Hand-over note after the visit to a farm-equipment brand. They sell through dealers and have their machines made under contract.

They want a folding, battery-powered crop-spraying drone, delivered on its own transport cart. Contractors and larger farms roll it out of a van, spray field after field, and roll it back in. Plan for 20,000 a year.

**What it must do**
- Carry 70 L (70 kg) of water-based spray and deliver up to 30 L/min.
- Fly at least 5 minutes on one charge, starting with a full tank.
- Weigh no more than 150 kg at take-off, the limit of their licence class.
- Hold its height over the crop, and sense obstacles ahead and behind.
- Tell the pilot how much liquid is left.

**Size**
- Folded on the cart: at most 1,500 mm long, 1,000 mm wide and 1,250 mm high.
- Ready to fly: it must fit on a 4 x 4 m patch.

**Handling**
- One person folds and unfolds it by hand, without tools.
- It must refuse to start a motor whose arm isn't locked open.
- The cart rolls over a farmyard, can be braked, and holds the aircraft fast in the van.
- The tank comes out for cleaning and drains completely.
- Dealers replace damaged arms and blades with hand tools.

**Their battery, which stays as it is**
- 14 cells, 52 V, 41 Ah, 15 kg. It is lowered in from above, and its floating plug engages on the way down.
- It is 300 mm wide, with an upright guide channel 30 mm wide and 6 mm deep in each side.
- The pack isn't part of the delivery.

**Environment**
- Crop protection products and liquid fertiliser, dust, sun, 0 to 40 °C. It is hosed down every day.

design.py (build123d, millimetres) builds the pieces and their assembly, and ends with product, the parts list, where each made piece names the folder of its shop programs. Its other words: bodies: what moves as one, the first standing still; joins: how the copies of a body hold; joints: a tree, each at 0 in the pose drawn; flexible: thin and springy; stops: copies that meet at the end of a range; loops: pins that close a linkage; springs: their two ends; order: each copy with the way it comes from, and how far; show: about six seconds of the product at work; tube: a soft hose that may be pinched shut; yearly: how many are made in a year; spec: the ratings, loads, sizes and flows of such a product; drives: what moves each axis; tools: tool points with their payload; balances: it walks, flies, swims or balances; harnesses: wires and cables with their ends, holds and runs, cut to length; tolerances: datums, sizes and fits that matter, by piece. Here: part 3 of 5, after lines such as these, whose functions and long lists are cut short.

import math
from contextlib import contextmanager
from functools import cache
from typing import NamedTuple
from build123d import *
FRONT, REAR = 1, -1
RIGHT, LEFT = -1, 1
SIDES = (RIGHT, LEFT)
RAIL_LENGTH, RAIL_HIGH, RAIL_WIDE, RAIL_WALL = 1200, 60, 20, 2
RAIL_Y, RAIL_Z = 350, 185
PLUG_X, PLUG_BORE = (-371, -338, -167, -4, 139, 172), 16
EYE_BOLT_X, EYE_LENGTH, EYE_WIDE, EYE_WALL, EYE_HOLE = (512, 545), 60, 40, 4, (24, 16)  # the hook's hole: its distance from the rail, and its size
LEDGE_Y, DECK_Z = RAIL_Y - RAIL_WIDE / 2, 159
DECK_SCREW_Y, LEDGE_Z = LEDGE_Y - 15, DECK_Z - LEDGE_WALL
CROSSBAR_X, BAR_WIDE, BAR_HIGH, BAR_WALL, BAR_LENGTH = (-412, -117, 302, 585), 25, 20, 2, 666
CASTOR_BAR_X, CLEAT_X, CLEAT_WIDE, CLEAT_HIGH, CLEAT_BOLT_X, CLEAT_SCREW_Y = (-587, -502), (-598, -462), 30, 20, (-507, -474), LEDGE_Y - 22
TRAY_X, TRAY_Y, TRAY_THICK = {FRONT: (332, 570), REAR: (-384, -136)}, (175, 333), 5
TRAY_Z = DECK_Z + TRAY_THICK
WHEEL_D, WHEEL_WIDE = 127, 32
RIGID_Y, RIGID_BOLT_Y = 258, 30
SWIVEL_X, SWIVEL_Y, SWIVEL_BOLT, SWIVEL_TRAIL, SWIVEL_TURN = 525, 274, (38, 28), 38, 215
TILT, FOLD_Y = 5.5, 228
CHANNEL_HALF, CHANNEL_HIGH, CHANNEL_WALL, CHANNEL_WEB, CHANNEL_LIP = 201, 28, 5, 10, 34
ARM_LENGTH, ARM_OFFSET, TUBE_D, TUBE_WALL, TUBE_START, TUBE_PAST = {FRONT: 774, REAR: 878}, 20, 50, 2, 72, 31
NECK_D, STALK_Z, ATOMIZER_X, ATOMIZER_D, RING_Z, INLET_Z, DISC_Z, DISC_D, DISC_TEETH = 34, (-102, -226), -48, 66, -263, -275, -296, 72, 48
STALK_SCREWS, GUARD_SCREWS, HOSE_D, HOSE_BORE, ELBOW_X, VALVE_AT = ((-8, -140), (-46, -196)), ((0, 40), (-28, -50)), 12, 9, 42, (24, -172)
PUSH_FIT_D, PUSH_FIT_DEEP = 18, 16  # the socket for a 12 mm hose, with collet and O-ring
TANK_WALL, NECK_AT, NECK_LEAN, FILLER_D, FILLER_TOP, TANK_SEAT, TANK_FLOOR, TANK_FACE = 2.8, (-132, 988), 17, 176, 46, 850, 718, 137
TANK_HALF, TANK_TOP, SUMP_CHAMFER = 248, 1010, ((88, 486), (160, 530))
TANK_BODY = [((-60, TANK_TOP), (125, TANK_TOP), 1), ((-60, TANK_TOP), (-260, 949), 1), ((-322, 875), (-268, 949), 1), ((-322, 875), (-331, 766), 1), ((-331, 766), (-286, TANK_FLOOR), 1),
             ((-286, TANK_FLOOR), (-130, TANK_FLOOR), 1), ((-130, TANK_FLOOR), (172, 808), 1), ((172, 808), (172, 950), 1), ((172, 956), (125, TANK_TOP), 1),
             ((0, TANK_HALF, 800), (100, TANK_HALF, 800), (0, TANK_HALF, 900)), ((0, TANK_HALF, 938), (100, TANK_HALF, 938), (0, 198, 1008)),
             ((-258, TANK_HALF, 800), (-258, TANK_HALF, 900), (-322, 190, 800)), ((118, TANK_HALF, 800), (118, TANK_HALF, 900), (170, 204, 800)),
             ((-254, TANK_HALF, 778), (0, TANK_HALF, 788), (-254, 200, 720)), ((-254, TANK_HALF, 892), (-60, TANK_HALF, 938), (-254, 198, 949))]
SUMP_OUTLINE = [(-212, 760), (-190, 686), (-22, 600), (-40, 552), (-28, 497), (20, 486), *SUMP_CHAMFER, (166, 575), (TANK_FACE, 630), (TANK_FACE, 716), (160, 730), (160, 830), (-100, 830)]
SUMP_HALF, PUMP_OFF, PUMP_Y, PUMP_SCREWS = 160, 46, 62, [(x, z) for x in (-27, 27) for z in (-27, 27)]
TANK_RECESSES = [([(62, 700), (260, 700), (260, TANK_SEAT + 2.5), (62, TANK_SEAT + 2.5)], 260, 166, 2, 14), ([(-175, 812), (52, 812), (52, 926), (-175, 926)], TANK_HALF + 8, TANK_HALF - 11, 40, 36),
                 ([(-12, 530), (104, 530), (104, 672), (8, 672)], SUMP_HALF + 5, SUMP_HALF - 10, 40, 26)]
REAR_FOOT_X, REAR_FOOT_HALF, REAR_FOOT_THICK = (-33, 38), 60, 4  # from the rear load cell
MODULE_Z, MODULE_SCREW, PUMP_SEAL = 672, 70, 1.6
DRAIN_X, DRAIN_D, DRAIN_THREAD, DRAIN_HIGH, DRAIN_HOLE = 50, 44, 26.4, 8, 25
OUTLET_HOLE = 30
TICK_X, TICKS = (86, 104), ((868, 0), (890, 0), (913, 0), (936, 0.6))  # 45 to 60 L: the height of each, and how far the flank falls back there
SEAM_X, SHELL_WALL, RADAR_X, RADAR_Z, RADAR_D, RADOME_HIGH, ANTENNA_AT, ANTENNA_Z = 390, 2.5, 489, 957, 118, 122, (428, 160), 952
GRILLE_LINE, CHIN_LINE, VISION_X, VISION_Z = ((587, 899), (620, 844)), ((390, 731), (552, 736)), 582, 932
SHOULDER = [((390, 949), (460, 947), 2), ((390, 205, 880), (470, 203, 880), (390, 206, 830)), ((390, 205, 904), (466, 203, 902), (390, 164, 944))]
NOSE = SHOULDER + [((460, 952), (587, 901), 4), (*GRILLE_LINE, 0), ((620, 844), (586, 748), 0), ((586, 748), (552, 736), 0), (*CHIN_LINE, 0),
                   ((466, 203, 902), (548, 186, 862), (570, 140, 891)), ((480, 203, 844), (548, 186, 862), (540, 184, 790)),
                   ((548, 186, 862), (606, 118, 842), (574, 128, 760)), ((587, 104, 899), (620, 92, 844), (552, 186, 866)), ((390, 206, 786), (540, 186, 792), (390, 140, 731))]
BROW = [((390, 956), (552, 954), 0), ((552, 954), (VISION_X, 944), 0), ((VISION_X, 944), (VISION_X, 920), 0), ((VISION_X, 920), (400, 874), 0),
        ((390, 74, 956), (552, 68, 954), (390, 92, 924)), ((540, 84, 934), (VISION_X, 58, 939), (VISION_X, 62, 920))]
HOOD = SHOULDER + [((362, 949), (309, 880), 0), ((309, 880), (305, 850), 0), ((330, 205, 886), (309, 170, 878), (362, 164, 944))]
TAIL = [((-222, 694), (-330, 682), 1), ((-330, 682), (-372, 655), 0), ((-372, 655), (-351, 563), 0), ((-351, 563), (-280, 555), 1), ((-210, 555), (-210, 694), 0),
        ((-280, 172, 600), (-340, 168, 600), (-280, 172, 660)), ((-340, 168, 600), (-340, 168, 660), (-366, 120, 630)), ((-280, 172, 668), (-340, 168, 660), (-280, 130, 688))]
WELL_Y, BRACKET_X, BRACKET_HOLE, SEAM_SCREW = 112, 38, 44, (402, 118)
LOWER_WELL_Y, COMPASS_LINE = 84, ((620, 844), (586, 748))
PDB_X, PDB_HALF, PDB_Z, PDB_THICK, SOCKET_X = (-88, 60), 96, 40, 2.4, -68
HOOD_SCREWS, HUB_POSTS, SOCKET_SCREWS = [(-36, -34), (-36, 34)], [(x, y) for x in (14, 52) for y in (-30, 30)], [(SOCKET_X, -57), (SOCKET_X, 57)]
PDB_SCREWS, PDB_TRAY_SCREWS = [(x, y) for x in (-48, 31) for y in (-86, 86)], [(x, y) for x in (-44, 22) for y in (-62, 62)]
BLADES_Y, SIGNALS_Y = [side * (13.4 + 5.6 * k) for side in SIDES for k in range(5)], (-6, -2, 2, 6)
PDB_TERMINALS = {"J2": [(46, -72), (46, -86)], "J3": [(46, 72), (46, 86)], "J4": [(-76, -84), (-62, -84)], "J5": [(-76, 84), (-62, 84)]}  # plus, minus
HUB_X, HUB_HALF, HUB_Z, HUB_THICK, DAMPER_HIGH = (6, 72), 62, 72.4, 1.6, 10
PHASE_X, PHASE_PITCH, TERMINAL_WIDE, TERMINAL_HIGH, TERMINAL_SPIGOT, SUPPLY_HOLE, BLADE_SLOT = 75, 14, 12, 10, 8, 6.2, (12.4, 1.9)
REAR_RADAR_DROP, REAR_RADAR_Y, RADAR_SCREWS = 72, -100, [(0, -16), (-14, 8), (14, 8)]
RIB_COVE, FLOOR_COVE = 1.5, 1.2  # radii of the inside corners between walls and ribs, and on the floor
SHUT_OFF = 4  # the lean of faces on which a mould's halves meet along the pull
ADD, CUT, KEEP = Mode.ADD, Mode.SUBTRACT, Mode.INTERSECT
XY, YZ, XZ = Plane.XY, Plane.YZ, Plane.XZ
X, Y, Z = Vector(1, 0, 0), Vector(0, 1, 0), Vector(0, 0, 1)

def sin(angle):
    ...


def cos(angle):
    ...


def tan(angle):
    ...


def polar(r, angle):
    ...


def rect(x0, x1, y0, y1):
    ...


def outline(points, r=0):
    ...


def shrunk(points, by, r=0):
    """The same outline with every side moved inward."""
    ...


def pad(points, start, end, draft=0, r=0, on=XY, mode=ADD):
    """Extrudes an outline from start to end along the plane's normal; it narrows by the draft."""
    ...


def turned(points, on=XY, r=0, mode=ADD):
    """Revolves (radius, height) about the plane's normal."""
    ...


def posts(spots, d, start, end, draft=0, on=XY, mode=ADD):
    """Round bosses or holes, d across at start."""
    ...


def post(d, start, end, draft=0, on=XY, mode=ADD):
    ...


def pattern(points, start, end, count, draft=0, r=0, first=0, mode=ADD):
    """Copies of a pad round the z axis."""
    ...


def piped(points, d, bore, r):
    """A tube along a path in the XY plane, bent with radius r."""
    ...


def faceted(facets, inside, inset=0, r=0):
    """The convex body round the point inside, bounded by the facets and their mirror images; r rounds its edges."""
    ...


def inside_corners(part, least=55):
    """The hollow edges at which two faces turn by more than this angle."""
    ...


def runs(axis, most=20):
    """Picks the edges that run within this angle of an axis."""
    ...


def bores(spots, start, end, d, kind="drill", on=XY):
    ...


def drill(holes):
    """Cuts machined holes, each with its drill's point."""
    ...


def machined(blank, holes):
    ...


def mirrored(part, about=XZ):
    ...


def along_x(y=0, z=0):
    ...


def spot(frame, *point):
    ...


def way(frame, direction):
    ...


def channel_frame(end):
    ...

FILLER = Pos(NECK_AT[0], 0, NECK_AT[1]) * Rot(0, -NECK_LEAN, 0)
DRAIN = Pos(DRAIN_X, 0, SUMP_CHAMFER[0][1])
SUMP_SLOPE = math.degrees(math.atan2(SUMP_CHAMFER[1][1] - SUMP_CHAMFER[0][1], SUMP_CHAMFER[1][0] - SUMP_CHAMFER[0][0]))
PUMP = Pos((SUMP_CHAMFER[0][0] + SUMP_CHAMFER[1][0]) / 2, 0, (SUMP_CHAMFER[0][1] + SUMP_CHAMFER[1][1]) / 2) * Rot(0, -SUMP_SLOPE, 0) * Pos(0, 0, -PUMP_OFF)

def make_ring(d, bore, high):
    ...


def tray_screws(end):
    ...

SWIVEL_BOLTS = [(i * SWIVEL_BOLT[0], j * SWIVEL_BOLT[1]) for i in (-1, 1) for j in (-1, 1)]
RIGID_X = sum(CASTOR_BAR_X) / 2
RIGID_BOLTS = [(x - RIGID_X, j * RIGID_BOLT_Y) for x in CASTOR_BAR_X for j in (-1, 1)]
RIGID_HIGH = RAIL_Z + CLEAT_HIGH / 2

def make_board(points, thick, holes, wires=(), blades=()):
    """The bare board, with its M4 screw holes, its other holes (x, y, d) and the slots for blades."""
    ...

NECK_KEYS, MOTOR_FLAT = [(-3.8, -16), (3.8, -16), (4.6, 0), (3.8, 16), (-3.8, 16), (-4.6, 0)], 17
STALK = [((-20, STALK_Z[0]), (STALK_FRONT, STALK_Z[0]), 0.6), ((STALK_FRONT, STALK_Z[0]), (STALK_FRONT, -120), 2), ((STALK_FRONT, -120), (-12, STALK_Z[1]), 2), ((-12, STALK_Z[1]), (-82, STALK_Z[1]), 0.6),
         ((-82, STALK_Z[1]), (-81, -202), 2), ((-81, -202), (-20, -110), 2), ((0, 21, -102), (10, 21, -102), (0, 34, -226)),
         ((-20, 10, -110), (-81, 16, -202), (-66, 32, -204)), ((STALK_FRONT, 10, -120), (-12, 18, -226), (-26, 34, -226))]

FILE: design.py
def make_stalk(right):
    inside = (-25, 0, -170)
    with BuildPart() as room:
        add(faceted(STALK, inside, 2.4, 4))
        posts(STALK_SCREWS, 9, 0, 40, -1.5, on=XZ, mode=CUT)
        if right:
            posts(STALK_SCREWS, 12, 4, 40, -1.5, on=XZ, mode=CUT)
    with BuildPart() as stalk:
        add(faceted(STALK, inside, 0, 4))
        add(room.part, mode=CUT)
        split(bisect_by=XZ)
        post(24, STALK_Z[0] + 1, STALK_Z[0] - 4, mode=CUT)
        pad(NECK_KEYS, STALK_Z[0] + 1, STALK_Z[0] - 4, r=1, mode=CUT)
        with BuildPart(mode=CUT):
            posts([(ATOMIZER_X, 0)], 40, STALK_Z[1] - 1, STALK_Z[1] + 4)
            split(bisect_by=XZ.offset(MOTOR_FLAT + 0.1), keep=Keep.BOTTOM)
        if right:
            posts(STALK_SCREWS, 3.8, 0, 8, -1, on=XZ, mode=CUT)
            posts(STALK_SCREWS, 7.4, 7, 40, -1.5, on=XZ, mode=CUT)
        else:
            posts(STALK_SCREWS, 3.1, 0, 12, 1, on=XZ, mode=CUT)
            posts(STALK_SCREWS, 4.2, 14.5, 40, -1.5, on=XZ, mode=CUT)
    return stalk.part if right else mirrored(stalk.part)


CHAMBER_SCREWS, CHAMBER_Z = [(0, side * 22) for side in SIDES], (RING_Z - 1.4, RING_Z - 24)
RING_D, RING_HOLES = ATOMIZER_D + 2, [(0, 0, 7)] + [(x, y, 5.5) for x, y in CHAMBER_SCREWS]


def make_atomizer_motor():
    """Two flats in its groove give its torque to the stalk."""
    z = STALK_Z[1]
    with BuildPart() as motor:
        turned([(3.05, z + 8), (24, z + 8), (24, z + 2.6), (20, z + 2.6), (20, z), (30, z), (31, z - 3), (31, RING_Z + 2), (3.05, RING_Z + 2)])
        for side in SIDES:
            pad(rect(-20, 20, side * MOTOR_FLAT, side * 20), z, z + 2.6, mode=CUT)
        posts(CHAMBER_SCREWS, 3, RING_Z + 2, RING_Z + 12, mode=CUT)
    return motor.part


def make_atomizer_shaft():
    with BuildPart() as shaft:
        post(6, STALK_Z[1] + 4, DISC_Z + 1)
        pad(rect(2.4, 4, -4, 4), DISC_Z, DISC_Z + 8, mode=CUT)
        post(3, DISC_Z, DISC_Z + 10, mode=CUT)
    return shaft.part


def make_atomizer_ring():
    """Seals the top of the liquid chamber, whose rims squeeze it by 0.6."""
    with BuildPart() as ring:
        post(RING_D, -2, 2)
        for x, y, d in RING_HOLES:
            posts([(x, y)], d, -2, 2, mode=CUT)
    return ring.part


BARB_D, BARB_BORE, BARB_LENGTH = HOSE_BORE + 0.6, 7, 12


def barb_core(on, start, end):
    """The pin that forms a hose barb's bore, on its way out."""
    with BuildPart() as core:
        post(BARB_BORE, start, end, -0.6, on=on)
    return core.part


def chamber_core():
    return barb_core(along_x(0, INLET_Z), ATOMIZER_D / 2 - 5, ATOMIZER_D / 2 + 50)


def make_chamber():
    (top, bottom), r = CHAMBER_Z, ATOMIZER_D / 2
    with BuildPart() as chamber:
        turned([(4.3, top), (6.3, top), (6.8, bottom + 2.4, FLOOR_COVE), (r - 7.5, bottom + 2.4, 2), (r - 3, INLET_Z - 5), (r - 2.6, top), (r - 0.4, top), (r, INLET_Z), (r - 0.1, INLET_Z - 6), (r - 6, bottom), (4.6, bottom)])
        posts(CHAMBER_SCREWS, 8.4, bottom + 1, top, 1)
        fillet(inside_corners(chamber.part, 30), FLOOR_COVE)
        post(BARB_D, r - 1.5, r + BARB_LENGTH + 2, on=along_x(0, INLET_Z))
        posts(CHAMBER_SCREWS, 5.6, top, RING_Z + 2, 1)
        posts(CHAMBER_SCREWS, 3.9, bottom, RING_Z + 2, 0.6, mode=CUT)
        posts([polar(12, 60 + 120 * k) for k in range(3)], 6, bottom, bottom + 3, 2, mode=CUT)
        add(chamber_core(), mode=CUT)
    return chamber.part


def make_disc():
    r = DISC_D / 2
    with BuildPart() as disc:
        turned([(0, -1), (17, -1), (22, 1), (r, 1), (r - 0.1, 3), (21.5, 3), (16.5, 1), (5.6, 1), (5.3, 7), (0, 7)])
        pattern([(r - 4, -0.6), (r - 0.4, -0.8), (r - 0.4, 0.8), (r - 4, 0.6)], 2.5, 5.5, DISC_TEETH, 2)
        with BuildPart(mode=Mode.SUBTRACT):
            post(6.05, 1, 7)
            pad(rect(2.42, 4, -4, 4), 1, 7, mode=CUT)
        post(3.4, -1, 1, mode=CUT)
    return disc.part


def make_elbow():
    """In the plug of a rear tube: a push-fit socket inside, and a hose barb outside; x = 0 at the plug's face."""
    x, mouth = ELBOW_X - TUBE_PAST - 3, -PUSH_FIT_DEEP - 2
    with BuildPart() as elbow:
        post(PUSH_FIT_D, mouth, 0, on=YZ)
        pad(rect(-10, 10, -8, 8), 0, x + 7, r=3, on=YZ)
        post(PUSH_FIT_D + 4, 0, 1.5, on=YZ)
        posts([(x, 0)], BARB_D, -8, -24)
        post(HOSE_D, mouth, mouth + PUSH_FIT_DEEP, on=YZ, mode=CUT)
        post(BARB_BORE, mouth, x + 3, on=YZ, mode=CUT)
        posts([(x, 0)], BARB_BORE, 0, -24, mode=CUT)
    return elbow.part


def make_blanking_cap():
    """In the plug of a front tube, which has no hose."""
    r = PUSH_FIT_D / 2
    with BuildPart() as cap:
        turned([(r - 1.2, -6), (r, -6), (r, 0), (r + 2, 0), (r + 1.6, 1.2), (0, 1.2), (0, 0), (r - 1.2, 0)], on=YZ)
    return cap.part


def make_valve():
    """Anti-drip valve, with its spring cap toward the stalk."""
    with BuildPart() as valve:
        turned([(0, -36), (BARB_D / 2, -36), (BARB_D / 2, -24), (7.5, -24), (7.5, -12), (9, -10), (9, 10), (8.5, 12), (8.5, 24), (BARB_D / 2, 24), (BARB_D / 2, 36), (0, 36)])
        post(22, 0, -15.5, on=YZ)
        post(BARB_BORE, -36, 36, mode=CUT)
    return valve.part


def make_hose(upper):
    """Drawn in XY as it lies in the XZ of the arm's tip."""
    x, z = VALVE_AT
    inlet = ATOMIZER_X + ATOMIZER_D / 2 + 2
    path = [(ELBOW_X, -9), (ELBOW_X, -92), (x, -128), (x, z + 24.5)] if upper else [(x, z - 24.5), (x, INLET_Z), (inlet + 0.5, INLET_Z)]
    with BuildPart() as hose:
        piped(path, HOSE_D, HOSE_BORE, 30 if upper else 24)
    return hose.part


# Tank and pumps


NECK_PITCH, NECK_TURNS, NECK_THREAD_Z, THREAD_HIGH, THREAD_PLAY, THREAD_FLANK = 6, 2, -15.5, 2.8, 0.4, 0.45


def helical(points, z, angle=360):
    """A section (radius, height) that rises from z with the filler's thread."""
    return Solid.sweep(XZ.location * outline([(r, z + h) for r, h in points]), Edge.make_helix(NECK_PITCH, NECK_PITCH * angle / 360, points[0][0], center=(0, 0, z)), is_frenet=True)


def thread_section(root, crest):
    half = 0.6 + THREAD_FLANK * abs(crest - root)
    return [(root, -half), (crest, -0.6), (crest, 0.6), (root, half)]


def filler_thread(root, crest, z):
    """Its turns, which rise from z."""
    turn = helical(thread_section(root, crest), z)
    return [Pos(0, 0, k * NECK_PITCH) * turn for k in range(NECK_TURNS)]


def tank_recess(points, mouth, floor, draft, r, inset):
    """In the right flank."""
    with BuildPart() as recess:
        pad(shrunk(points, -inset / cos(draft), r), mouth, floor - inset, draft, on=XZ)
        fillet(recess.faces().sort_by(Axis.Y)[-1].edges(), 8 + inset)
    return recess.part


@cache
def tank_body(inset):
    """The outside of the tank with its neck, or what lies inset inside it."""
    with BuildPart() as sump:
        for side in SIDES:
            pad(shrunk(SUMP_OUTLINE, inset, 14), 0, side * (SUMP_HALF - inset), 1, on=XZ)
        fillet([edge for face in sump.faces().filter_by(Axis.Y) for edge in face.edges()], 10 - inset)
    recesses = [tank_recess(*recess, inset) for recess in TANK_RECESSES]
    with BuildPart() as tank:
        add(faceted(TANK_BODY, (-60, 0, 860), inset, 18))
        add(sump.part)
        fillet(tank.edges(Select.NEW), 3 + inset)
        post(FILLER_D - 2 * inset, -45, FILLER_TOP + inset, on=Plane(FILLER))
        fillet(tank.edges(Select.NEW), 3 + inset)
        for recess in recesses:
            add([recess, recess.mirror(XZ)], mode=CUT)
            fillet(tank.edges(Select.NEW), 9 - inset)
        for turn in filler_thread(FILLER_D / 2 - inset - 0.4, FILLER_D / 2 - inset + (0.4 if inset else THREAD_HIGH), FILLER_TOP + NECK_THREAD_Z):
            add(FILLER * turn)
        if not inset:
            for side in SIDES:
                for z, back in TICKS:
                    pad(rect(*TICK_X, z - 1.2, z + 1.2), side * TANK_HALF, side * (TANK_HALF - back - 0.5), 20, on=XZ, mode=CUT)
    return tank.part


def tank_holes():
    return bores([(0, 0)], PUMP_OFF - 1, PUMP_OFF + 6, OUTLET_HOLE, on=Plane(PUMP)) + bores([(0, 0)], -1, 6, DRAIN_HOLE, on=Plane(DRAIN))


def make_tank():
    with BuildPart() as tank:
        add(tank_body(0))
        add(tank_body(TANK_WALL), mode=CUT)
        drill(tank_holes())
    return tank.part


CAP_SKIRT, CAP_SEAL, GASKET_D, GASKET_BORE, VENT_X, VENT_Z, VENT_D = -22, 2, FILLER_D + 6.2, FILLER_D - 16, 52, 23, 12


CAP_BORE_R, CAP_SEGMENTS, SEGMENT_ANGLE = FILLER_D / 2 + THREAD_HIGH + THREAD_PLAY, 8, 24
CAP_THREAD_Z = NECK_THREAD_Z - 1.22 - THREAD_FLANK * (THREAD_HIGH - THREAD_PLAY)


def round_the_cap(shape):
    return [Pos(0, 0, NECK_PITCH * k / CAP_SEGMENTS) * Rot(0, 0, 360 * k / CAP_SEGMENTS) * shape for k in range(CAP_SEGMENTS)]


@cache
def cap_windows():
    """One over each segment of the thread, outside the gasket's seat."""
    def sector(z, more):
        inner, outer, ends = FILLER_D / 2 + THREAD_PLAY - 0.05 - more / 4, CAP_BORE_R + 0.25 + more, (-0.1 - more, SEGMENT_ANGLE + 0.1 + more)
        arcs = [Edge.make_circle(r, XY.offset(z), *ends) for r in (inner, outer)]
        return Face(Wire([*arcs, *(Edge.make_line(arcs[0] @ u, arcs[1] @ u) for u in (0, 1))]))

    with BuildPart() as window:
        loft([sector(CAP_THREAD_Z - 1, 0), sector(CAP_THREAD_Z + 29, 0.3)], ruled=True)
        add(Rot(0, 0, -3) * helical(rect(CAP_BORE_R - 6, CAP_BORE_R + 3, -5, 0), CAP_THREAD_Z - NECK_PITCH * 3 / 360, SEGMENT_ANGLE + 6), mode=CUT)
    return round_the_cap(window.part)


def make_tank_cap():
    """z = 0 on the tank's rim."""
    # Its thread is a turn of eight segments, each under a slot in the top through which the mould reaches it
    r, top, skirt = CAP_BORE_R, CAP_SEAL - 0.4, CAP_SKIRT
    with BuildPart() as cap:
        turned([(0, skirt), (r + 3.4, skirt), (r + 3, top + 1), (r + 1, top + 3), (70, top + 3), (12, top + 8), (0, top + 8)])
        pad(rect(-VENT_X, VENT_X, -2, 2), top + 2, top + 22, 2, r=1)
        posts([(VENT_X, 0)], 30, top + 2, top + 24, 10)
        pattern(rect(r + 2, r + 6.5, -2, 2), skirt, top + 0.5, 48, 1.5)
        turned([(0, skirt), (r + 0.25, skirt), (r - 0.05, top), (70, top), (12, top + 5), (0, top + 5)], mode=CUT)
        add(cap_windows(), mode=CUT)
        add(round_the_cap(helical(thread_section(r + 0.6, FILLER_D / 2 + THREAD_PLAY), CAP_THREAD_Z, SEGMENT_ANGLE)))
        posts([(VENT_X, 0)], 25, top - 1, VENT_Z, 10, mode=CUT)
        posts([(VENT_X, 0)], VENT_D, top + 20, top + 25, mode=CUT)
    return cap.part


def make_breather():
    """Duckbill valve in the cap: it lets air in as the tank empties, and no liquid out."""
    groove = VENT_D / 2 + 0.2
    with BuildPart() as valve:
        turned([(0, -10), (3, -10), (7.4, -1.5), (7.4, 0), (groove, 0), (groove, 2.6), (9, 2.6), (8.5, 4.2), (4.5, 4.2), (4.5, -2), (0, -8.5)])
    return valve.part


def make_cap_gasket():
    return make_ring(GASKET_D, GASKET_BORE, CAP_SEAL)


BUFFER_SOCKET = [(12.5, -3), (15.2, -3), (15, -11), (13.4, -11), (12.7, -9.5)]


def make_tank_foot():
    """Welded under the tank, where its plate spreads the load; it grips the rubber buffer of a load cell."""
    with BuildPart() as foot:
        pad(rect(-28, 28, -10.5, 30), 0, -3, -3, r=6)
        turned(BUFFER_SOCKET)
        turned([(0, 0), (10.4, 0), (15.2, -3), (0, -3)])
    return foot.part


def make_rear_tank_foot():
    """Welded under the tank's floor, which it spans from the sump to the rear wall; both rise by 1 degree to either side."""
    thick = REAR_FOOT_THICK
    floor = [(y, abs(y) * tan(1)) for y in (-REAR_FOOT_HALF - 1, 0, REAR_FOOT_HALF + 1)]
    with BuildPart() as foot:
        for z in (thick / 2, -thick):
            pad(rect(*REAR_FOOT_X, -REAR_FOOT_HALF, REAR_FOOT_HALF), -thick / 2, z, 3, r=6)
        pad(floor + [(y, z - thick) for y, z in floor[::-1]], -50, 50, on=YZ, mode=KEEP)
        post(28, -3, -thick, mode=CUT)
        turned(BUFFER_SOCKET)
    return foot.part


def make_drain_boss():
    """Welded under the lowest place of the sump, whose floor rises by 1 degree to either side."""
    with BuildPart() as boss:
        turned([(DRAIN_THREAD / 2, 1), (DRAIN_D / 2, 1), (DRAIN_D / 2, -2.5), (17.5, -3), (17, -DRAIN_HIGH), (DRAIN_THREAD / 2, -DRAIN_HIGH)])
        pad([(-30, 30 * tan(1)), (0, 0), (30, 30 * tan(1)), (30, 3), (-30, 3)], -30, 30, on=YZ, mode=CUT)
    return boss.part


def make_drain_plug():
    """With a captive seal under its head; z = 0 on the boss."""
    with BuildPart() as plug:
        turned([(0, DRAIN_HIGH - 0.5), (DRAIN_THREAD / 2 - 0.8, DRAIN_HIGH - 0.5), (DRAIN_THREAD / 2, DRAIN_HIGH - 1.3), (DRAIN_THREAD / 2, 0), (19, 0), (19, -7, 1.5), (0, -7)])
        pattern(rect(18, DRAIN_D / 2, -1.5, 1.5), 0, -6, 12)
    return plug.part


def make_tank_pad():
    """Welded to the tank, whose wall falls away by 1 degree; it takes a screw."""
    with BuildPart() as boss:
        post(22, -1, 2.5, 5)
        post(9, 2, PAD_HIGH, 2)
        split(bisect_by=Plane((0, 0, 0), z_dir=(sin(1), 0, cos(1))))
        post(3.3, PAD_HIGH, 1.8, 1, mode=CUT)
    return boss.part


VOLUTE_D, VOLUTE_DEEP, OUTLET_Y, OUTLET_END, INLET_D = 62, 20, PUMP_Y - 14.5, 46, 24.6
INLET_BORE, INLET_END, FILTER_LONG = 20.4, PUMP_OFF + 4, 80
OUTLET_D, ELBOW_CORNER, ELBOW_TAIL = 10, 56, 25  # the outlet is the stem for a 10 mm push-fit socket
VOLUTE_PLUG_Y, VOLUTE_PLUG_R, VOLUTE_PLUG_D, VOLUTE_PLUG_LONG = 51, 36, 8, 7.5  # its seat is this far from the pumps' axis


@cache
def pump_rooms():
    """The inlet and the volute of the right pump, on their way out along -y."""
    with BuildPart() as room:
        turned([(0, 0), (13, 0), (13.6, PUMP_Y - VOLUTE_DEEP), (VOLUTE_D / 2 - 3.4, PUMP_Y - VOLUTE_DEEP, RIB_COVE), (28, PUMP_Y - PUMP_SEAL), (30.1, PUMP_Y - PUMP_SEAL, 0.4), (30.2, PUMP_Y), (56, PUMP_Y), (56, PUMP_Y + 40), (0, PUMP_Y + 40)], on=XZ)
        posts(PUMP_SCREWS, 4, PUMP_Y, PUMP_Y - 6, on=XZ.rotated((0, 45, 0)))
    return room.part


def pump_cores():
    return [barb_core(along_x(side * OUTLET_Y), VOLUTE_D / 2 - 3.8, OUTLET_END + 35) for side in SIDES]


def volute_drain(side):
    """On the boss at a volute's lowest place, looking straight down."""
    down = Vector(-sin(SUMP_SLOPE), 0, -cos(SUMP_SLOPE))
    return Plane(down * VOLUTE_PLUG_R + Y * (side * VOLUTE_PLUG_Y), x_dir=Y, z_dir=down)


def volute_drain_holes():
    return [hole for side in SIDES for hole in bores([(0, 0)], 0, -9, VOLUTE_PLUG_D, "tap", volute_drain(side))]


def make_volute_plug():
    """With a captive seal under its head, which a coin turns; z = 0 on the boss."""
    r, long = VOLUTE_PLUG_D / 2, VOLUTE_PLUG_LONG
    with BuildPart() as plug:
        turned([(0, -long), (r - 0.8, -long), (r, 0.8 - long), (r, 0), (6, 0), (6, 5), (0, 5)])
        pad(rect(-7, 7, -0.9, 0.9), 5, 2.5, mode=CUT)
    return plug.part


def make_pump_body():
    """Two volutes back to back; their common inlet rises along z into the tank, and their outlets point along x."""
    flange, r, floor = [(*polar(48, 90 * k), 6) for k in range(4)], VOLUTE_D / 2, PUMP_Y - VOLUTE_DEEP
    volute = [(16.75, floor - 4, 2), (r - 0.5, floor - 2.5, 3), (r, PUMP_Y - 4.4, RIB_COVE), (r + 2.2, PUMP_Y - 3.9, 0), (r + 2.2, PUMP_Y - 3, 0), (0, PUMP_Y - 3, 0)]
    with BuildPart() as body:
        turned(volute + [(x, -y, radius) for x, y, radius in volute[::-1]], on=XZ)
        post(31.4, 0, PUMP_OFF - 5, 0.55)
        fillet(inside_corners(body.part, 5).filter_by_position(Axis.Y, -20, 20), RIB_COVE)
        for side in SIDES:
            loft([XZ.offset(side * (PUMP_Y - back)).location * outline(shrunk(flange, by)) for back, by in ((0, 0), (4, 0.4), (4.4, 5))], ruled=True)
            posts([(side * OUTLET_Y, 0)], OUTLET_D, VOLUTE_D / 2 - 3, OUTLET_END, on=YZ)
            with BuildPart():  # the drain's boss, drawn along z like the rest, and wide enough to enclose the leaning hole
                pad(rect(-25, -10, side * 44.5, side * 59), -16, -40, 1, r=2)
                split(bisect_by=volute_drain(side), keep=Keep.BOTTOM)
        post(INLET_D + 0.24, PUMP_OFF - 5, INLET_END, 0.55)
        post(INLET_BORE, INLET_END, 0, 0.55, mode=CUT)
        add([pump_rooms(), pump_rooms().mirror(XZ), *pump_cores()], mode=CUT)
        drill(volute_drain_holes())
    return body.part


PUMP_CRADLE = [((-58, PUMP_OFF), (-26, -32), 0), ((-26, -32), (14, -25), 0), ((14, -25), (36, -8), 0), ((36, -8), (48, PUMP_OFF), 0), ((0, 34, PUMP_OFF), (10, 34, PUMP_OFF), (0, 31, -32))]
PUMP_PADS, PAD_HIGH = [(-26, 22), (26, -22)], 12
PUMP_PAD_Z = PUMP_OFF + 22 * tan(1)

def make_pump_cradle():
    """Carries the pumps by their middle, and covers their inlet."""
    seat, rim = PUMP_PAD_Z - PAD_HIGH, PUMP_OFF - 3
    with BuildPart() as room:
        add(faceted(PUMP_CRADLE[-1:], (0, 0, 0), 2.6))
        for x, y in PUMP_PADS:
            pad(rect(x - 7, x + 7, y * 0.68, y * 1.8), seat, -40, -0.8, r=5, mode=CUT)
        split(bisect_by=XY.offset(-35))
        fillet(room.edges().filter_by(runs(Z, 5)).filter_by_position(Axis.X, -40, 40).filter_by(lambda edge: abs(edge.center().Y) > 28), RIB_COVE)
        add(faceted(PUMP_CRADLE, (0, 0, 0), 2.6, 4), mode=KEEP)
    with BuildPart() as cradle:
        add(faceted(PUMP_CRADLE, (0, 0, 0), 0, 4))
        add(room.part, mode=CUT)
        split(bisect_by=XY.offset(rim), keep=Keep.BOTTOM)
        for x, y in PUMP_PADS:
            pad(rect(x - 4.6, x + 4.6, y * 0.79, y * 1.28), seat - 4, -40, -0.8, r=4, mode=CUT)
        posts(PUMP_PADS, 4.5, seat, seat - 4, 1, mode=CUT)
        pad([(-18, rim + 1), (-16.9, -16.9, 16.6), (16.9, -16.9, 16.6), (18, rim + 1)], -40, 40, on=XZ, mode=CUT)
    return cradle.part


SUMP_SEAL_Z = (-5, 0.6, 6)  # its foot, its flange and its tip, from the tank's face


def make_sump_seal():
    """A flanged sleeve on the pumps' inlet, squeezed radially in the tank's outlet; the inlet's shoulder pushes it in, and keeps it there."""
    bore, band, flange = INLET_D / 2 - 0.3, OUTLET_HOLE / 2 + 0.3, OUTLET_HOLE / 2 + 2
    foot, face, tip = SUMP_SEAL_Z
    with BuildPart() as seal:
        turned([(bore + 0.6, foot), (flange - 0.1, foot), (flange, face), (band, face), (band, tip - 2.2), (band - 1.2, tip), (bore, tip), (bore, foot + 1.5)])
    return seal.part


def make_strainer():
    """A thimble in the pumps' inlet; it comes out of the tank with them, to be rinsed."""
    r = INLET_BORE / 2
    with BuildPart() as strainer:
        turned([(r - 1.4, -6), (r - 0.05, -6), (r + 0.03, 0), (11.8, 0), (11.4, FILTER_LONG), (0, FILTER_LONG), (0, FILTER_LONG - 2), (10, FILTER_LONG - 2), (10.2, 2), (r - 1.4, 2)])
        for z in (3, FILTER_LONG / 2):
            pattern(rect(6, 13, -5.5, 5.5), z, z + FILTER_LONG / 2 - 5, 4, mode=CUT)
    return strainer.part


CAN_D, CAN_DEEP, CAN_PLATE, CAN_BOSS, IMPELLER_D = 26, 18, 3, 14, 51
SPINDLE_D, SPINDLE_HALF, SPACER_HALF, IMPELLER_BACK = 5, PUMP_Y + CAN_DEEP - 0.3, PUMP_Y - 5.2, -5
PUMP_FLANGE = rect(-34, 34, -34, 34)


def make_can():
    """The closed cup between impeller and drive magnets, with a seat for the spindle's end; z points toward the motor."""
    with BuildPart() as can:
        pad(PUMP_FLANGE, 0, CAN_PLATE, 2, r=6)
        post(CAN_D + 3.6, 1, CAN_DEEP + 1.8, 1)
        post(CAN_D + 0.6, 0, CAN_DEEP, 1, mode=CUT)
        post(9.2, CAN_DEEP, CAN_BOSS, 1.5)
        post(SPINDLE_D + 0.02, CAN_DEEP, CAN_BOSS, -0.55, mode=CUT)
        posts(PUMP_SCREWS, 3.4, 0, CAN_PLATE, mode=CUT)
    return can.part


@cache
def impeller_moulding():
    """Its vanes run 0.6 from the volute's floor; three holes balance the thrust and wet the bore."""
    top = CAN_BOSS - 0.3
    with BuildPart() as impeller:
        turned([(2.1, IMPELLER_BACK), (IMPELLER_D / 2, IMPELLER_BACK), (IMPELLER_D / 2 - 0.05, -2.5), (7, -2.5), (6.9, 1), (5.45, 1), (5.32, top), (2.3, top)])
        pattern([(10, 2), (18, 0.5), (24, -5), (24.6, -3), (18.6, 2.4), (10, 4)], -4.5, 0.6 - VOLUTE_DEEP, 6, 1)
        posts([polar(9.2, 45 + 120 * k) for k in range(3)], 3, IMPELLER_BACK, -2.5, -2, mode=CUT)
    return impeller.part


def impeller_holes():
    return bores([(0, 0)], CAN_BOSS - 0.3, IMPELLER_BACK - 1, SPINDLE_D + 0.1, "ream")


def make_impeller():
    return machined(impeller_moulding(), impeller_holes())


def make_spindle():
    """Runs from can to can, and carries both impellers."""
    with BuildPart() as spindle:
        post(SPINDLE_D, -SPINDLE_HALF, SPINDLE_HALF)
    return spindle.part


def make_spindle_spacer():
    """Between the impellers, it takes the thrust of both."""
    return make_ring(8, 5.2, 2 * SPACER_HALF)


def make_pump_elbow():
    """Push-fit on a pump's outlet; its socket for the hose points up the tank."""
    with BuildPart() as elbow:
        turned([(0, OUTLET_END - 13), (7, OUTLET_END - 13), (7, OUTLET_END - 11), (8.5, OUTLET_END - 10), (8.5, OUTLET_END), (7, OUTLET_END + 2), (7, ELBOW_CORNER + 7, 4), (0, ELBOW_CORNER + 7)], on=YZ)
        posts([(ELBOW_CORNER, 0)], 13, 0, 7)
        posts([(ELBOW_CORNER, 0)], PUSH_FIT_D, 7, ELBOW_TAIL)
        posts([(ELBOW_CORNER, 0)], HOSE_D, ELBOW_TAIL - PUSH_FIT_DEEP, ELBOW_TAIL, mode=CUT)
        post(OUTLET_D, OUTLET_END - 13, OUTLET_END, on=YZ, mode=CUT)
        post(BARB_BORE + 0.4, OUTLET_END, ELBOW_CORNER + 4, on=YZ, mode=CUT)
        posts([(ELBOW_CORNER, 0)], BARB_BORE, 0, ELBOW_TAIL, mode=CUT)
    return elbow.part


def make_pump_motor():
    with BuildPart() as motor:
        pad(PUMP_FLANGE, 0, 4, r=6)
        turned([(0, 4), (27, 4), (27, 24), (30, 26), (30, 56), (26, 62), (0, 62)])
        pattern(rect(28, 33, -1, 1), 28, 54, 20)
        pad(rect(20, 66, -19, 19), 30, 58, r=4)
        post(46, 0, 26, mode=CUT)
        post(8.1, 26, 50, mode=CUT)
        posts(PUMP_SCREWS, 3.4, 0, 4, mode=CUT)
    return motor.part


def make_pump_rotor():
    """The motor's shaft with its ring of drive magnets."""
    with BuildPart() as rotor:
        turned([(15.2, 2), (21, 2), (21, 24), (4, 24), (4, 49), (0, 49), (0, 19), (15.2, 19)])
    return rotor.part


MODULE_X, MODULE_DEEP, MODULE_HALF, PLUG_Y = TANK_FACE - MODULE_SCREW * tan(1) + PAD_HIGH, 24, 104, -88


def make_spray_module():
    """With two flow meters, whose push-fit inlets point down and whose outlets point to the sides; x = 0 on the tank's pads."""
    with BuildPart() as module:
        pad(rect(-MODULE_HALF, MODULE_HALF, -32, 32), 0, MODULE_DEEP, 3, r=8, on=YZ)
        for side in SIDES:
            posts([(12, side * OUTLET_Y)], PUSH_FIT_D, -30, -44)
            posts([(12, side * OUTLET_Y)], HOSE_D, PUSH_FIT_DEEP - 44, -44, mode=CUT)
            posts([(12, -12)], PUSH_FIT_D, side * (MODULE_HALF - 3), side * (MODULE_HALF + 12), on=XZ)
            posts([(12, -12)], HOSE_D, side * (MODULE_HALF + 12 - PUSH_FIT_DEEP), side * (MODULE_HALF + 12), on=XZ, mode=CUT)
            posts([(side * MODULE_SCREW, 16)], 4.5, 0, 5, on=YZ, mode=CUT)
            posts([(side * MODULE_SCREW, 16)], 10, 4, MODULE_DEEP, on=YZ, mode=CUT)
        posts([(PLUG_Y, 0)], 18, MODULE_DEEP - 10, MODULE_DEEP, on=YZ, mode=CUT)
    return module.part


def make_payload_plug():
    with BuildPart() as plug:
        turned([(0, -10), (9, -10), (9, 16), (8, 26), (5, 30), (0, 30)], on=YZ)
    return plug.part


def make_plug_ring():
    with BuildPart() as ring:
        turned([(9, 0), (14, 0), (14, 12), (12, 16), (9, 16)], on=YZ)
    return ring.part


# Nose and tail

NOSE_INSIDE, BROW_INSIDE, NOTCH = (480, 0, 850), (480, 0, 940), (478, 115, 871)


def well_plane(end, upper=True):
    """On the upright face of the cover brackets, looking outward."""
    return Plane(spot(channel_frame(end), BRACKET_X, 0, BRACKET_HOLE if upper else -BRACKET_HOLE), x_dir=Y, z_dir=X * end)


WELLS, LOWER_WELLS = ([(side * y, 0) for side in SIDES] for y in (WELL_Y, LOWER_WELL_Y))
NOSE_WELLS = ((WELLS, well_plane(FRONT)), (LOWER_WELLS, well_plane(FRONT, False)))


def bracket_section(upper):
    """Its toe hooks over the crossmember's lip, so that it can't turn on its screw."""
    lean, top, toe = tan(TILT if upper else -TILT), BRACKET_HOLE + 9, CHANNEL_HIGH - 4
    face = lambda z: BRACKET_X + (BRACKET_HOLE - z) * lean
    return [(12, CHANNEL_HIGH), (CHANNEL_LIP + 0.1, CHANNEL_HIGH), (CHANNEL_LIP + 0.1, toe), (face(toe), toe), (face(top), top), (face(top) - 5, top),
            (face(CHANNEL_HIGH + 4) - 5, CHANNEL_HIGH + 4), (12, CHANNEL_HIGH + 4)]


def bracket_holes(upper):
    seat = channel_frame(FRONT) * Rot(0 if upper else 180, 0, 0)
    return bores([(BRACKET_X - 16, 0)], CHANNEL_HIGH + 4, CHANNEL_HIGH - 1, 4.5) + bores([(0, 0)], 0, -7, 4, "tap", Plane(seat.inverse() * well_plane(FRONT, upper).location))


def make_cover_bracket(upper):
    with BuildPart() as bracket:
        pad(bracket_section(upper), -10, 10, on=XZ)
        drill(bracket_holes(upper))
    return bracket.part


@cache
def nose_body(inset):
    r = inset + FLOOR_COVE if inset else 0
    with BuildPart() as body:
        add([faceted(NOSE, NOSE_INSIDE, inset, r), faceted(BROW, BROW_INSIDE, inset, r)])
        pad(rect(-300, 300, 600, 1100), SEAM_X - 20 * bool(inset), 700, on=YZ, mode=KEEP)
        if not inset:
            fillet(inside_corners(body.part, 5), FLOOR_COVE)
    return body.part


def nose_notches():
    """Round the front arms' forks."""
    # Their flanks lean for the mould's shut-off
    x, y, z = NOTCH
    with BuildPart() as notches:
        for side in SIDES:
            pad([(side * y, 680), (side * 260, 680), (side * 260, z), (side * y, z)], SEAM_X - 1, x, SHUT_OFF, r=11, on=YZ)
    return notches.part


def grille_plane():
    (x0, z0), (x1, z1) = GRILLE_LINE
    return Plane(((x0 + x1) / 2, 0, (z0 + z1) / 2), x_dir=Y, z_dir=(z0 - z1, 0, x1 - x0))


def chin_plane():
    a, b = (Vector(x, 0, z) for x, z in CHIN_LINE)
    return Plane(a + (b - a) * 0.7, x_dir=b - a, z_dir=Y.cross(b - a))


def seam_plane(side):
    """On the nose's top, where a screw draws it down on a tab of the hood."""
    (x0, z0), (x1, z1), draft = SHOULDER[0]
    normal, (x, y) = Vector(z0 - z1, 0, x1 - x0).normalized() * cos(draft) + Y * side * sin(draft), SEAM_SCREW
    return Plane((x, side * y, z0 - ((x - x0) * normal.X + side * y * normal.Y) / normal.Z), x_dir=(x1 - x0, 0, z1 - z0), z_dir=normal)


def compass_plane():
    """Inside the nose's front wall, far from the heavy leads."""
    (x0, z0), (x1, z1) = COMPASS_LINE
    return Plane(((x0 + x1) / 2, 0, (z0 + z1) / 2), x_dir=Y, z_dir=(z1 - z0, 0, x0 - x1)).offset(SHELL_WALL)


GRILLE_HALF, GRILLE_SCREWS, BELLY_SCREWS, CAMERA_SCREWS = 28, [(-80, 0), (80, 0)], [(0, -50), (0, 50)], [(-22, VISION_Z), (22, VISION_Z)]


@cache
def nose_moulding():
    towers, seat = [Plane((ANTENNA_AT[0], side * ANTENNA_AT[1], 0), x_dir=-Y * side, z_dir=Z) for side in SIDES], Plane((RADAR_X, 0, 0))
    with BuildPart() as shell:
        add(nose_body(0))
        for tower in towers:
            post(57, 905, ANTENNA_Z, 3, on=tower)
        fillet(inside_corners(shell.part, 5), FLOOR_COVE)
        post(RADAR_D + 10, RADAR_Z - 4, RADAR_Z, 45, on=seat)
        add(nose_body(SHELL_WALL), mode=CUT)
        for tower in towers:
            with BuildPart(mode=CUT) as cup:
                post(47, ANTENNA_Z, 905, 0.7, on=tower)
                add(nose_body(0), mode=CUT)
                fillet(cup.edges().filter_by_position(Axis.Z, 905, ANTENNA_Z - 1).filter_by(GeomType.LINE, reverse=True), FLOOR_COVE)
            posts([(8, 0)], 12, ANTENNA_Z, ANTENNA_Z - 14, 2, on=tower, mode=CUT)
        post(14, RADAR_Z, RADAR_Z - 8, 2, on=seat, mode=CUT)
        posts(RADAR_SCREWS, 4.8, RADAR_Z, RADAR_Z - 8, 1, on=seat, mode=CUT)
        for wells, plane in NOSE_WELLS:
            with BuildPart():
                posts(wells, 14, 0, 190, -1, on=plane)
                add(nose_body(1), mode=KEEP)
            fillet(inside_corners(shell.part, 5).filter_by(lambda edge: any(math.dist(well, tuple(plane.to_local_coords(edge @ 0.5))[:2]) < 11 for well in wells)), FLOOR_COVE)
            posts(wells, 9, 3, 200, -1, on=plane, mode=CUT)
            posts(wells, 4.5, 0, 3, on=plane, mode=CUT)
        add(nose_notches(), mode=CUT)
        posts(CAMERA_SCREWS, 3.4, VISION_X - 4, VISION_X + 1, on=YZ, mode=CUT)
        posts([(0, VISION_Z)], 10, VISION_X - 4, VISION_X + 1, on=YZ, mode=CUT)
        pad(rect(-68, 68, 855, 888), 570, 630, -1, r=6, on=YZ, mode=CUT)
    return shell.part


def nose_slide():
    """The room over the nose's top, with the seats and holes for radar and antennas."""
    with BuildPart() as room:
        pad([(SEAM_X, 905), (462, 905), (464, 940), (RADAR_X + 62, 940), (RADAR_X + 64, 1000), (SEAM_X, 1000)], -200, 200, on=XZ)
        add(nose_body(SHELL_WALL), mode=CUT)
    return room.part


def nose_holes():
    seam = [hole for side in SIDES for hole in bores([(0, 0)], 0, -4, 3.5, on=seam_plane(side))]
    return seam + bores(GRILLE_SCREWS, 0, -4, 4.5, on=grille_plane()) + bores(BELLY_SCREWS, 0, -4, 4.5, on=chin_plane()) + bores([(0, 0)], 0, -4, 14, on=chin_plane())


def make_nose():
    return machined(nose_moulding(), nose_holes())


def make_grille():
    with BuildPart() as grille:
        pad([(-97, GRILLE_HALF), (-87, -GRILLE_HALF), (87, -GRILLE_HALF), (97, GRILLE_HALF)], 0, 3, 20, r=6)
        with BuildPart(mode=Mode.PRIVATE) as slot:
            pad(rect(-2, 2, -17, 17), 4, -1, 2, r=1.5)
        add([Pos(x, 0) * slot.part for x in range(-63, 64, 7)], mode=CUT)
        posts(GRILLE_SCREWS, 4.5, 0, 3, mode=CUT)
    return grille.part


def make_grille_mesh():
    with BuildPart() as mesh:
        pad(rect(-66, 66, -18, 18), 0, -0.4, r=5)
    return mesh.part


def make_compass():
    with BuildPart() as module:
        pad(rect(-15, 15, -12, 12), 0, 8, r=3)
    return module.part


def make_vision_module():
    with BuildPart() as module:
        pad(rect(-54, 54, -10, 10), 0, 8, 8, r=7, on=YZ)
        posts([(-40, 0), (40, 0)], 14, 8, 11, 15, on=YZ)
        posts([(y, 0) for y, _ in CAMERA_SCREWS], 3, 0, 6, on=YZ, mode=CUT)
    return module.part


def make_belly_module():
    """Radio module with the pilot camera at its front; z points down."""
    with BuildPart() as module:
        pad(rect(-55, 32, -42, 42), 0, 32, 8, r=8)
        pad(rect(-9, 9, -58, 58), 0, 3, r=6)
        pad(rect(30, 50, -14, 14), 0, 20, 10, r=5)
        posts([(0, 10)], 13, 44, 53, on=YZ)
        posts(BELLY_SCREWS, 4.5, 0, 3, mode=CUT)
    return module.part


def make_antenna():
    with BuildPart() as antenna:
        turned([(0, -3), (23.3, -3), (23.4, 0), (24.5, 0), (24, 6), (20.5, 6), (19.5, 39, 3), (0, 39)])
    return antenna.part


HOOD_FLOOR, HOOD_BOTTOM, RECESS_X, HOOD_TAB = PDB_Z + PDB_THICK + 12, 36, -27.5, rect(-24, 7, -8, 8)


def hood_seam(past=0):
    return Plane(channel_frame(FRONT).inverse() * YZ.offset(SEAM_X - 0.3 + past).location)


@cache
def hood_body(inset):
    """In the front crossmember's frame. The front wall of the battery plug's recess rises as a lip, which closes the nose's brow."""
    back, front = channel_frame(FRONT).inverse(), Plane((RECESS_X + inset, 0, HOOD_FLOOR), z_dir=(cos(1), 0, -sin(1)))
    with BuildPart() as body:
        add(faceted(HOOD, (370, 0, 890), inset).moved(back))
        with BuildPart(mode=CUT):
            pad(shrunk([(-130, -70), (-14, -56), (-14, 56), (-130, 70)], -inset), 150, HOOD_FLOOR + SHELL_WALL - inset, 8)
            split(bisect_by=front, keep=Keep.BOTTOM)
        if not inset:
            with BuildPart():
                add(faceted(BROW, BROW_INSIDE).moved(back))
                split(bisect_by=front)
        split(bisect_by=hood_seam(10 * bool(inset)), keep=Keep.BOTTOM)
        split(bisect_by=XY.offset(HOOD_BOTTOM - bool(inset)))
    return body.part


SOCKET_HALF, SOCKET_BASE, SOCKET_EAR = (10, 46), 8.6, 4


def socket_outline(more, r):
    return shrunk(rect(-SOCKET_HALF[0], SOCKET_HALF[0], -SOCKET_HALF[1], SOCKET_HALF[1]), -more, r)


def tab_plane(side):
    return Plane(channel_frame(FRONT).inverse() * seam_plane(side).location)


@cache
def hood_moulding():
    with BuildPart() as hood:
        add(hood_body(0))
        add(hood_body(SHELL_WALL), mode=CUT)
        fillet(inside_corners(hood.part, 30), FLOOR_COVE)
        for side in SIDES:
            pad(HOOD_TAB, -SHELL_WALL, -SHELL_WALL - 3, 8, r=3, on=tab_plane(side))
            post(10, -SHELL_WALL - 3, -SHELL_WALL - 4, 10, on=tab_plane(side))
        pad(socket_outline(1, 3), HOOD_FLOOR + 4, HOOD_FLOOR - 1, 2, on=Plane((SOCKET_X, 0, 0)), mode=CUT)
        posts(HOOD_SCREWS, 4.5, HOOD_FLOOR + 4, HOOD_FLOOR - 1, mode=CUT)
    return hood.part


def hood_holes():
    return [hole for side in SIDES for hole in bores([(0, 0)], -SHELL_WALL, -SHELL_WALL - 5, 4, on=tab_plane(side))]


def make_hood():
    return machined(hood_moulding(), hood_holes())


def make_battery_socket():
    """Two guide pins take the battery's floating plug before the blades do. Its ears are screwed, through the board, to the power tray."""
    ears = [(0, y) for _, y in SOCKET_SCREWS]
    with BuildPart() as socket:
        pad(rect(-6, 6, ears[0][1] - 5, ears[1][1] + 5), 0, SOCKET_EAR, r=4)
        pad(socket_outline(4, 3), 0, SOCKET_BASE)
        pad(socket_outline(0, 3), 0, 19)
        for y in BLADES_Y:
            pad(rect(-6, 6, y - 0.75, y + 0.75), 19, 34)
        posts([(0, y) for y in SIGNALS_Y], 1.5, 19, 29)
        for side in SIDES:
            turned([(0, 19), (2.5, 19), (2.5, 36), (0.8, 41), (0, 41)], on=Plane((0, side * (SOCKET_HALF[1] - 4), 0)))
        posts(ears, 4.5, 0, SOCKET_EAR, mode=CUT)
    return socket.part


def make_socket_seal():
    """Squeezed from 4 to 3.4 between the socket and the hood."""
    with BuildPart() as seal:
        pad(socket_outline(4, 3), SOCKET_BASE, SOCKET_BASE + 4, 2)
        pad(socket_outline(0, 3), SOCKET_BASE, SOCKET_BASE + 4, -2, mode=CUT)
    return seal.part


def tail_body(inset):
    return faceted(TAIL, (-320, 0, 620), inset, inset + FLOOR_COVE if inset else 0)


def make_tail():
    with BuildPart() as tail:
        add(tail_body(0))
        add(tail_body(SHELL_WALL), mode=CUT)
        with BuildPart():
            posts(WELLS, 14, 0, 90, -1, on=well_plane(REAR))
            add(tail_body(1), mode=KEEP)
        fillet(inside_corners(tail.part, 30), FLOOR_COVE)
        posts(WELLS, 9, 3, 100, -1, on=well_plane(REAR), mode=CUT)
        posts(WELLS, 4.5, 0, 3, on=well_plane(REAR), mode=CUT)
        pad([(-228, 720), (-228, 660), (-288, 540), (-200, 540), (-200, 720)], -200, 200, on=XZ, mode=CUT)
        for side in SIDES:
            pad(rect(side * 126, side * 220, 500, 720), -220, -310, 1.5, on=YZ, mode=CUT)
        pad(rect(-33, 33, 670, 720), -220, -274, 1.5, on=YZ, mode=CUT)
    return tail.part


RADAR_BASE, RADAR_SPIGOT = 18, RADAR_D - 5


def make_radar_base():
    r, spigot = RADAR_D / 2, RADAR_SPIGOT / 2 - 0.1
    with BuildPart() as base:
        turned([(7, 0), (r + 0.8, 0), (r + 0.4, RADAR_BASE), (spigot, RADAR_BASE), (spigot - 0.1, RADAR_BASE + 6), (r - 4.2, RADAR_BASE + 6), (r - 4.6, 2.5), (7.1, 2.5)])
        posts(RADAR_SCREWS, 4.5, 0, 3, mode=CUT)
    return base.part


def make_radome():
    r, top = RADAR_D / 2, RADOME_HIGH
    with BuildPart() as radome:
        turned([(RADAR_SPIGOT / 2 + 0.05, 0), (r, 0), (r - 3, top, 5), (0, top), (0, top - 2.2), (r - 5.2, top - 2.2, 3), (RADAR_SPIGOT / 2 - 0.05, 7)])
    return radome.part


def make_radar_drive():
    with BuildPart() as drive:
        post(60, 0, 26)
        posts(RADAR_SCREWS, 4, 0, 8, mode=CUT)
        post(12.1, 10, 26, mode=CUT)
    return drive.part


def make_radar_array():
    with BuildPart() as array:
        post(12, 10.1, 28)
        post(56, 27, 31)
        pad(rect(-7, 7, -44, 44), 31, 128)
    return array.part


PDB_OUTLINE, PDB_POSTS, PDB_TRAY_WALL = rect(*PDB_X, -PDB_HALF, PDB_HALF), HOOD_SCREWS + HUB_POSTS + SOCKET_SCREWS + PDB_SCREWS, 2.5
PDB_DRAINS, PDB_DRAIN_D = [(PDB_X[1] - 4, side * (PDB_HALF - 6)) for side in SIDES], 6


@cache
def pdb_tray_casting():
    """Closes the power board from below, and takes the push of the battery and of the terminals' screws to the crossmember. It drains at its low front corners."""
    rim, floor = PDB_Z + PDB_THICK, CHANNEL_HIGH + PDB_TRAY_WALL
    with BuildPart() as tray:
        pad(shrunk(PDB_OUTLINE, -0.5 - PDB_TRAY_WALL, 4), rim, CHANNEL_HIGH, 1)
        pad(shrunk(PDB_OUTLINE, -0.5, 4), rim, floor, 1, mode=CUT)
        for y in (SOCKET_SCREWS[0][1], -20, 20, SOCKET_SCREWS[1][1]):
            pad(rect(PDB_X[0] - 1.5, -52, y - 1.3, y + 1.3), floor, PDB_Z - 4, 2)
        posts(PDB_POSTS, 7.8, floor, PDB_Z, 1.5)
        posts(PDB_TRAY_SCREWS, 4.5, CHANNEL_HIGH, floor, -2, mode=CUT)
        posts(PDB_DRAINS, PDB_DRAIN_D, CHANNEL_HIGH, floor, -6, mode=CUT)
    return tray.part


def pdb_tray_holes():
    return bores(PDB_POSTS, PDB_Z, PDB_Z - 7, 4, "tap")


def make_pdb_tray():
    return machined(pdb_tray_casting(), pdb_tray_holes())


def make_pdb():
    holes = [(*at, TERMINAL_SPIGOT) for pair in PDB_TERMINALS.values() for at in pair] + [(SOCKET_X, y, 1.8) for y in SIGNALS_Y]
    return make_board(PDB_OUTLINE, PDB_THICK, PDB_POSTS, holes, [(SOCKET_X, y) for y in BLADES_Y])


def make_hub_board():
    return make_board(rect(*HUB_X, -HUB_HALF, HUB_HALF), HUB_THICK, HUB_POSTS)


# Assembly: where each copy stands, which body carries it, and how it is put on
# Every screw that runs into metal is set with threadlocker, and the through bolts have lock nuts
# The aircraft stands without its battery, which slides down the guides' rails on to the socket, and stands on their shelves.

PLACES, BODIES, JOINS, JOINTS, DRIVES, STOPS, LOOPS, ORDER = {}, {"cart": []}, [], [], [], [], [], []
current = {"body": "cart", "steps": ORDER}
HERE, OVER, ROUND = Location(), Rot(180, 0, 0), Rot(0, 0, 180)
NAME = {(FRONT, RIGHT): "front right", (FRONT, LEFT): "front left", (REAR, RIGHT): "rear right", (REAR, LEFT): "rear left"}
END, SIDE = {FRONT: "Front", REAR: "Rear"}, {RIGHT: "right", LEFT: "left"}
SPRINGS, TERMINALS, CATCHES = [], {}, {}
FOLDS, CLAMPS, SPREAD, ARMS, CLIPS = {}, {}, {}, {key: {} for key in NAME}, {side: [] for side in SIDES}


def numbers(vector):
    return [round(value, 4) + 0.0 for value in vector]


@contextmanager
def body(name):
    before, current["body"] = current["body"], name
    yield
    current["body"] = before


def step(copies, *moves):
    """Puts copies on; the moves lead from their place outward."""
    entry = {"put": list(copies)}
    if len(moves) == 1:
        entry |= {"from": numbers(moves[0].normalized()), "travel": round(moves[0].length)}
    elif moves:
        entry["path"] = [numbers(move) for move in moves]
    current["steps"].append(entry)


@contextmanager
def group(name, *moves):
    """What is built aside, and then put on as one."""
    before, current["steps"] = current["steps"], []
    yield
    before.append({"group": name, "steps": current["steps"]})
    current["steps"] = before
    step(["@" + name], *moves)


def new(name, place, on=None):
    PLACES.setdefault(name, []).append(place)
    copy = f"{name}-{len(PLACES[name])}"
    BODIES.setdefault(on or current["body"], []).append(copy)
    return copy


def put(name, place, *moves, on=None):
    """One copy, with its moves in its own frame."""
    copy = new(name, place, on)
    step([copy], *(way(place, move) for move in moves))
    return copy


def put_all(name, frame, spots, z, *moves):
    """Copies at (x, y) in a frame, put on in one step."""
    copies = [new(name, frame * Pos(x, y, z)) for x, y in spots]
    step(copies, *(way(frame, move) for move in moves))
    return copies


def screws(name, frame, spots=((0, 0),), z=0, aside=()):
    """Their heads bear at the height z of the frame."""
    return put_all(name, frame, spots, z, Z * (float(name.split("x")[-1]) + 2), *aside)


def under(frame, spots, z):
    """The same spots, seen from below."""
    return frame * OVER, [(x, -y) for x, y in spots], -z


def through(screw, nut, frame, spots, head, foot):
    screws(screw, frame, spots, head)
    put_all(nut, *under(frame, spots, foot), Z * 16)


def join(kind, first, *others):
    JOINS.extend([first, other, kind] for other in others)


def hinge(name, on, frame, axis=Z, **more):
    JOINTS.append({"name": name, "type": "hinge", "on": on, "moves": name, "at": numbers(frame.position), "axis": numbers(way(frame, axis)), **more})
    return name


def drive(name, frame, by, rated, peak, rpm, axis=Z, **more):
    DRIVES.append({"joint": hinge(name, current["body"], frame, axis, **more), "by": by, "rated": rated, "peak": peak, "speed": 6 * rpm})


def facing(origin, z_dir, x_dir=X):
    return Plane(origin, x_dir=x_dir, z_dir=z_dir).location


def cart_side(side):
    rail = Pos(0, side * RAIL_Y, RAIL_Z) * (OVER if side == LEFT else HERE)
    wall = rail * XZ.location
    copy = put("Rail", rail)
    put(f"Ledge {SIDE[side]}", Pos(0, side * LEDGE_Y, LEDGE_Z), Y * -side * 30)
    screws("Button screw M6x8", wall, [(x, 0) for x in PLUG_X], RAIL_WALL - RAIL_WIDE / 2, [Z * 20])
    join("press", copy, *put_all("Hole plug", wall, [(x, 0) for x in PLUG_X], RAIL_WIDE / 2, Z * 10))
    put("Cleat", rail * Pos(0, (RAIL_WIDE + CLEAT_WIDE) / 2, 0), Y * 30)
    bolts, outside = [(x, 0) for x in (*EYE_BOLT_X, *CLEAT_BOLT_X)], facing((0, side * (RAIL_Y + RAIL_WIDE / 2), RAIL_Z), Y * side, X * -side)
    put_all("Tube sleeve", wall, bolts, RAIL_WALL - RAIL_WIDE / 2, Z * 25)
    put_all("Lashing eye", outside, [(-side * sum(pair) / 2, 0) for pair in (EYE_BOLT_X, CLEAT_BOLT_X)], 0, Z * 30)
    screws("Button screw M6x30", wall, bolts, RAIL_WIDE / 2 + EYE_WALL)
    join("press", copy, *(put("End cap", facing((end * RAIL_LENGTH / 2, side * RAIL_Y, RAIL_Z), X * end, Y), Z * 15) for end in END))


def cart():
    cart_side(RIGHT)
    with group("left side of the cart", Y * 60):
        cart_side(LEFT)
    put_all("Crossbar", Rot(0, 0, -90), [(0, x) for x in CROSSBAR_X], DECK_Z + BAR_HIGH / 2, Z * 70)
    screws("Button screw M6x8", HERE, [(x, side * DECK_SCREW_Y) for x in CROSSBAR_X for side in SIDES], DECK_Z + BAR_WALL, [Z * 20])
    put_all("Castor bar", Rot(0, 0, -90), [(0, x) for x in CASTOR_BAR_X], RIGID_HIGH + BAR_HIGH / 2, Z * 70)
    spots = [(x, side * CLEAT_SCREW_Y) for x in CASTOR_BAR_X for side in SIDES]
    put_all("Tube sleeve", HERE, spots, RIGID_HIGH + BAR_WALL, Z * 25)
    screws("Button screw M6x35", HERE, spots, RIGID_HIGH + BAR_HIGH)
    for side in SIDES:
        for end in END:
            put(f"{END[end]} tray", Pos(0, 0, DECK_Z + TRAY_THICK / 2) * (OVER if side == RIGHT else HERE), -Y * 40)
            screws("Button screw M6x12", HERE, [(x, side * y) for x, y in tray_screws(end)], TRAY_Z)
        fork, wheel = Pos(RIGID_X, side * RIGID_Y, RIGID_HIGH), Pos(RIGID_X, side * RIGID_Y, WHEEL_D / 2)
        step([new("Rigid fork", fork), new("Rigid wheel", wheel, hinge(f"{NAME[REAR, side]} wheel", "cart", wheel, Y))], -Z * 50)
        put_all("Tube sleeve", fork, RIGID_BOLTS, BAR_WALL, Z * 25)
        through("Button screw M6x35", "Lock nut M6", fork, RIGID_BOLTS, BAR_HIGH, -3)
        plate = Pos(SWIVEL_X, side * SWIVEL_Y, DECK_Z)
        fork, swivel = plate * Rot(0, 0, SWIVEL_TURN), hinge(f"{SIDE[side]} swivel", "cart", plate)
        wheel = fork * Pos(SWIVEL_TRAIL, 0, WHEEL_D / 2 - DECK_Z)
        step([new("Swivel plate", plate), new("Swivel fork", fork, swivel), new("Swivel wheel", wheel, hinge(f"{NAME[FRONT, side]} wheel", swivel, wheel, Y))], -Z * 50)
        for x, y in SWIVEL_BOLTS:
            put("Lock nut M6", plate * Pos(x, y, -5) * OVER, X * x)
        screws("Button screw M6x20", plate, SWIVEL_BOLTS, TRAY_THICK)
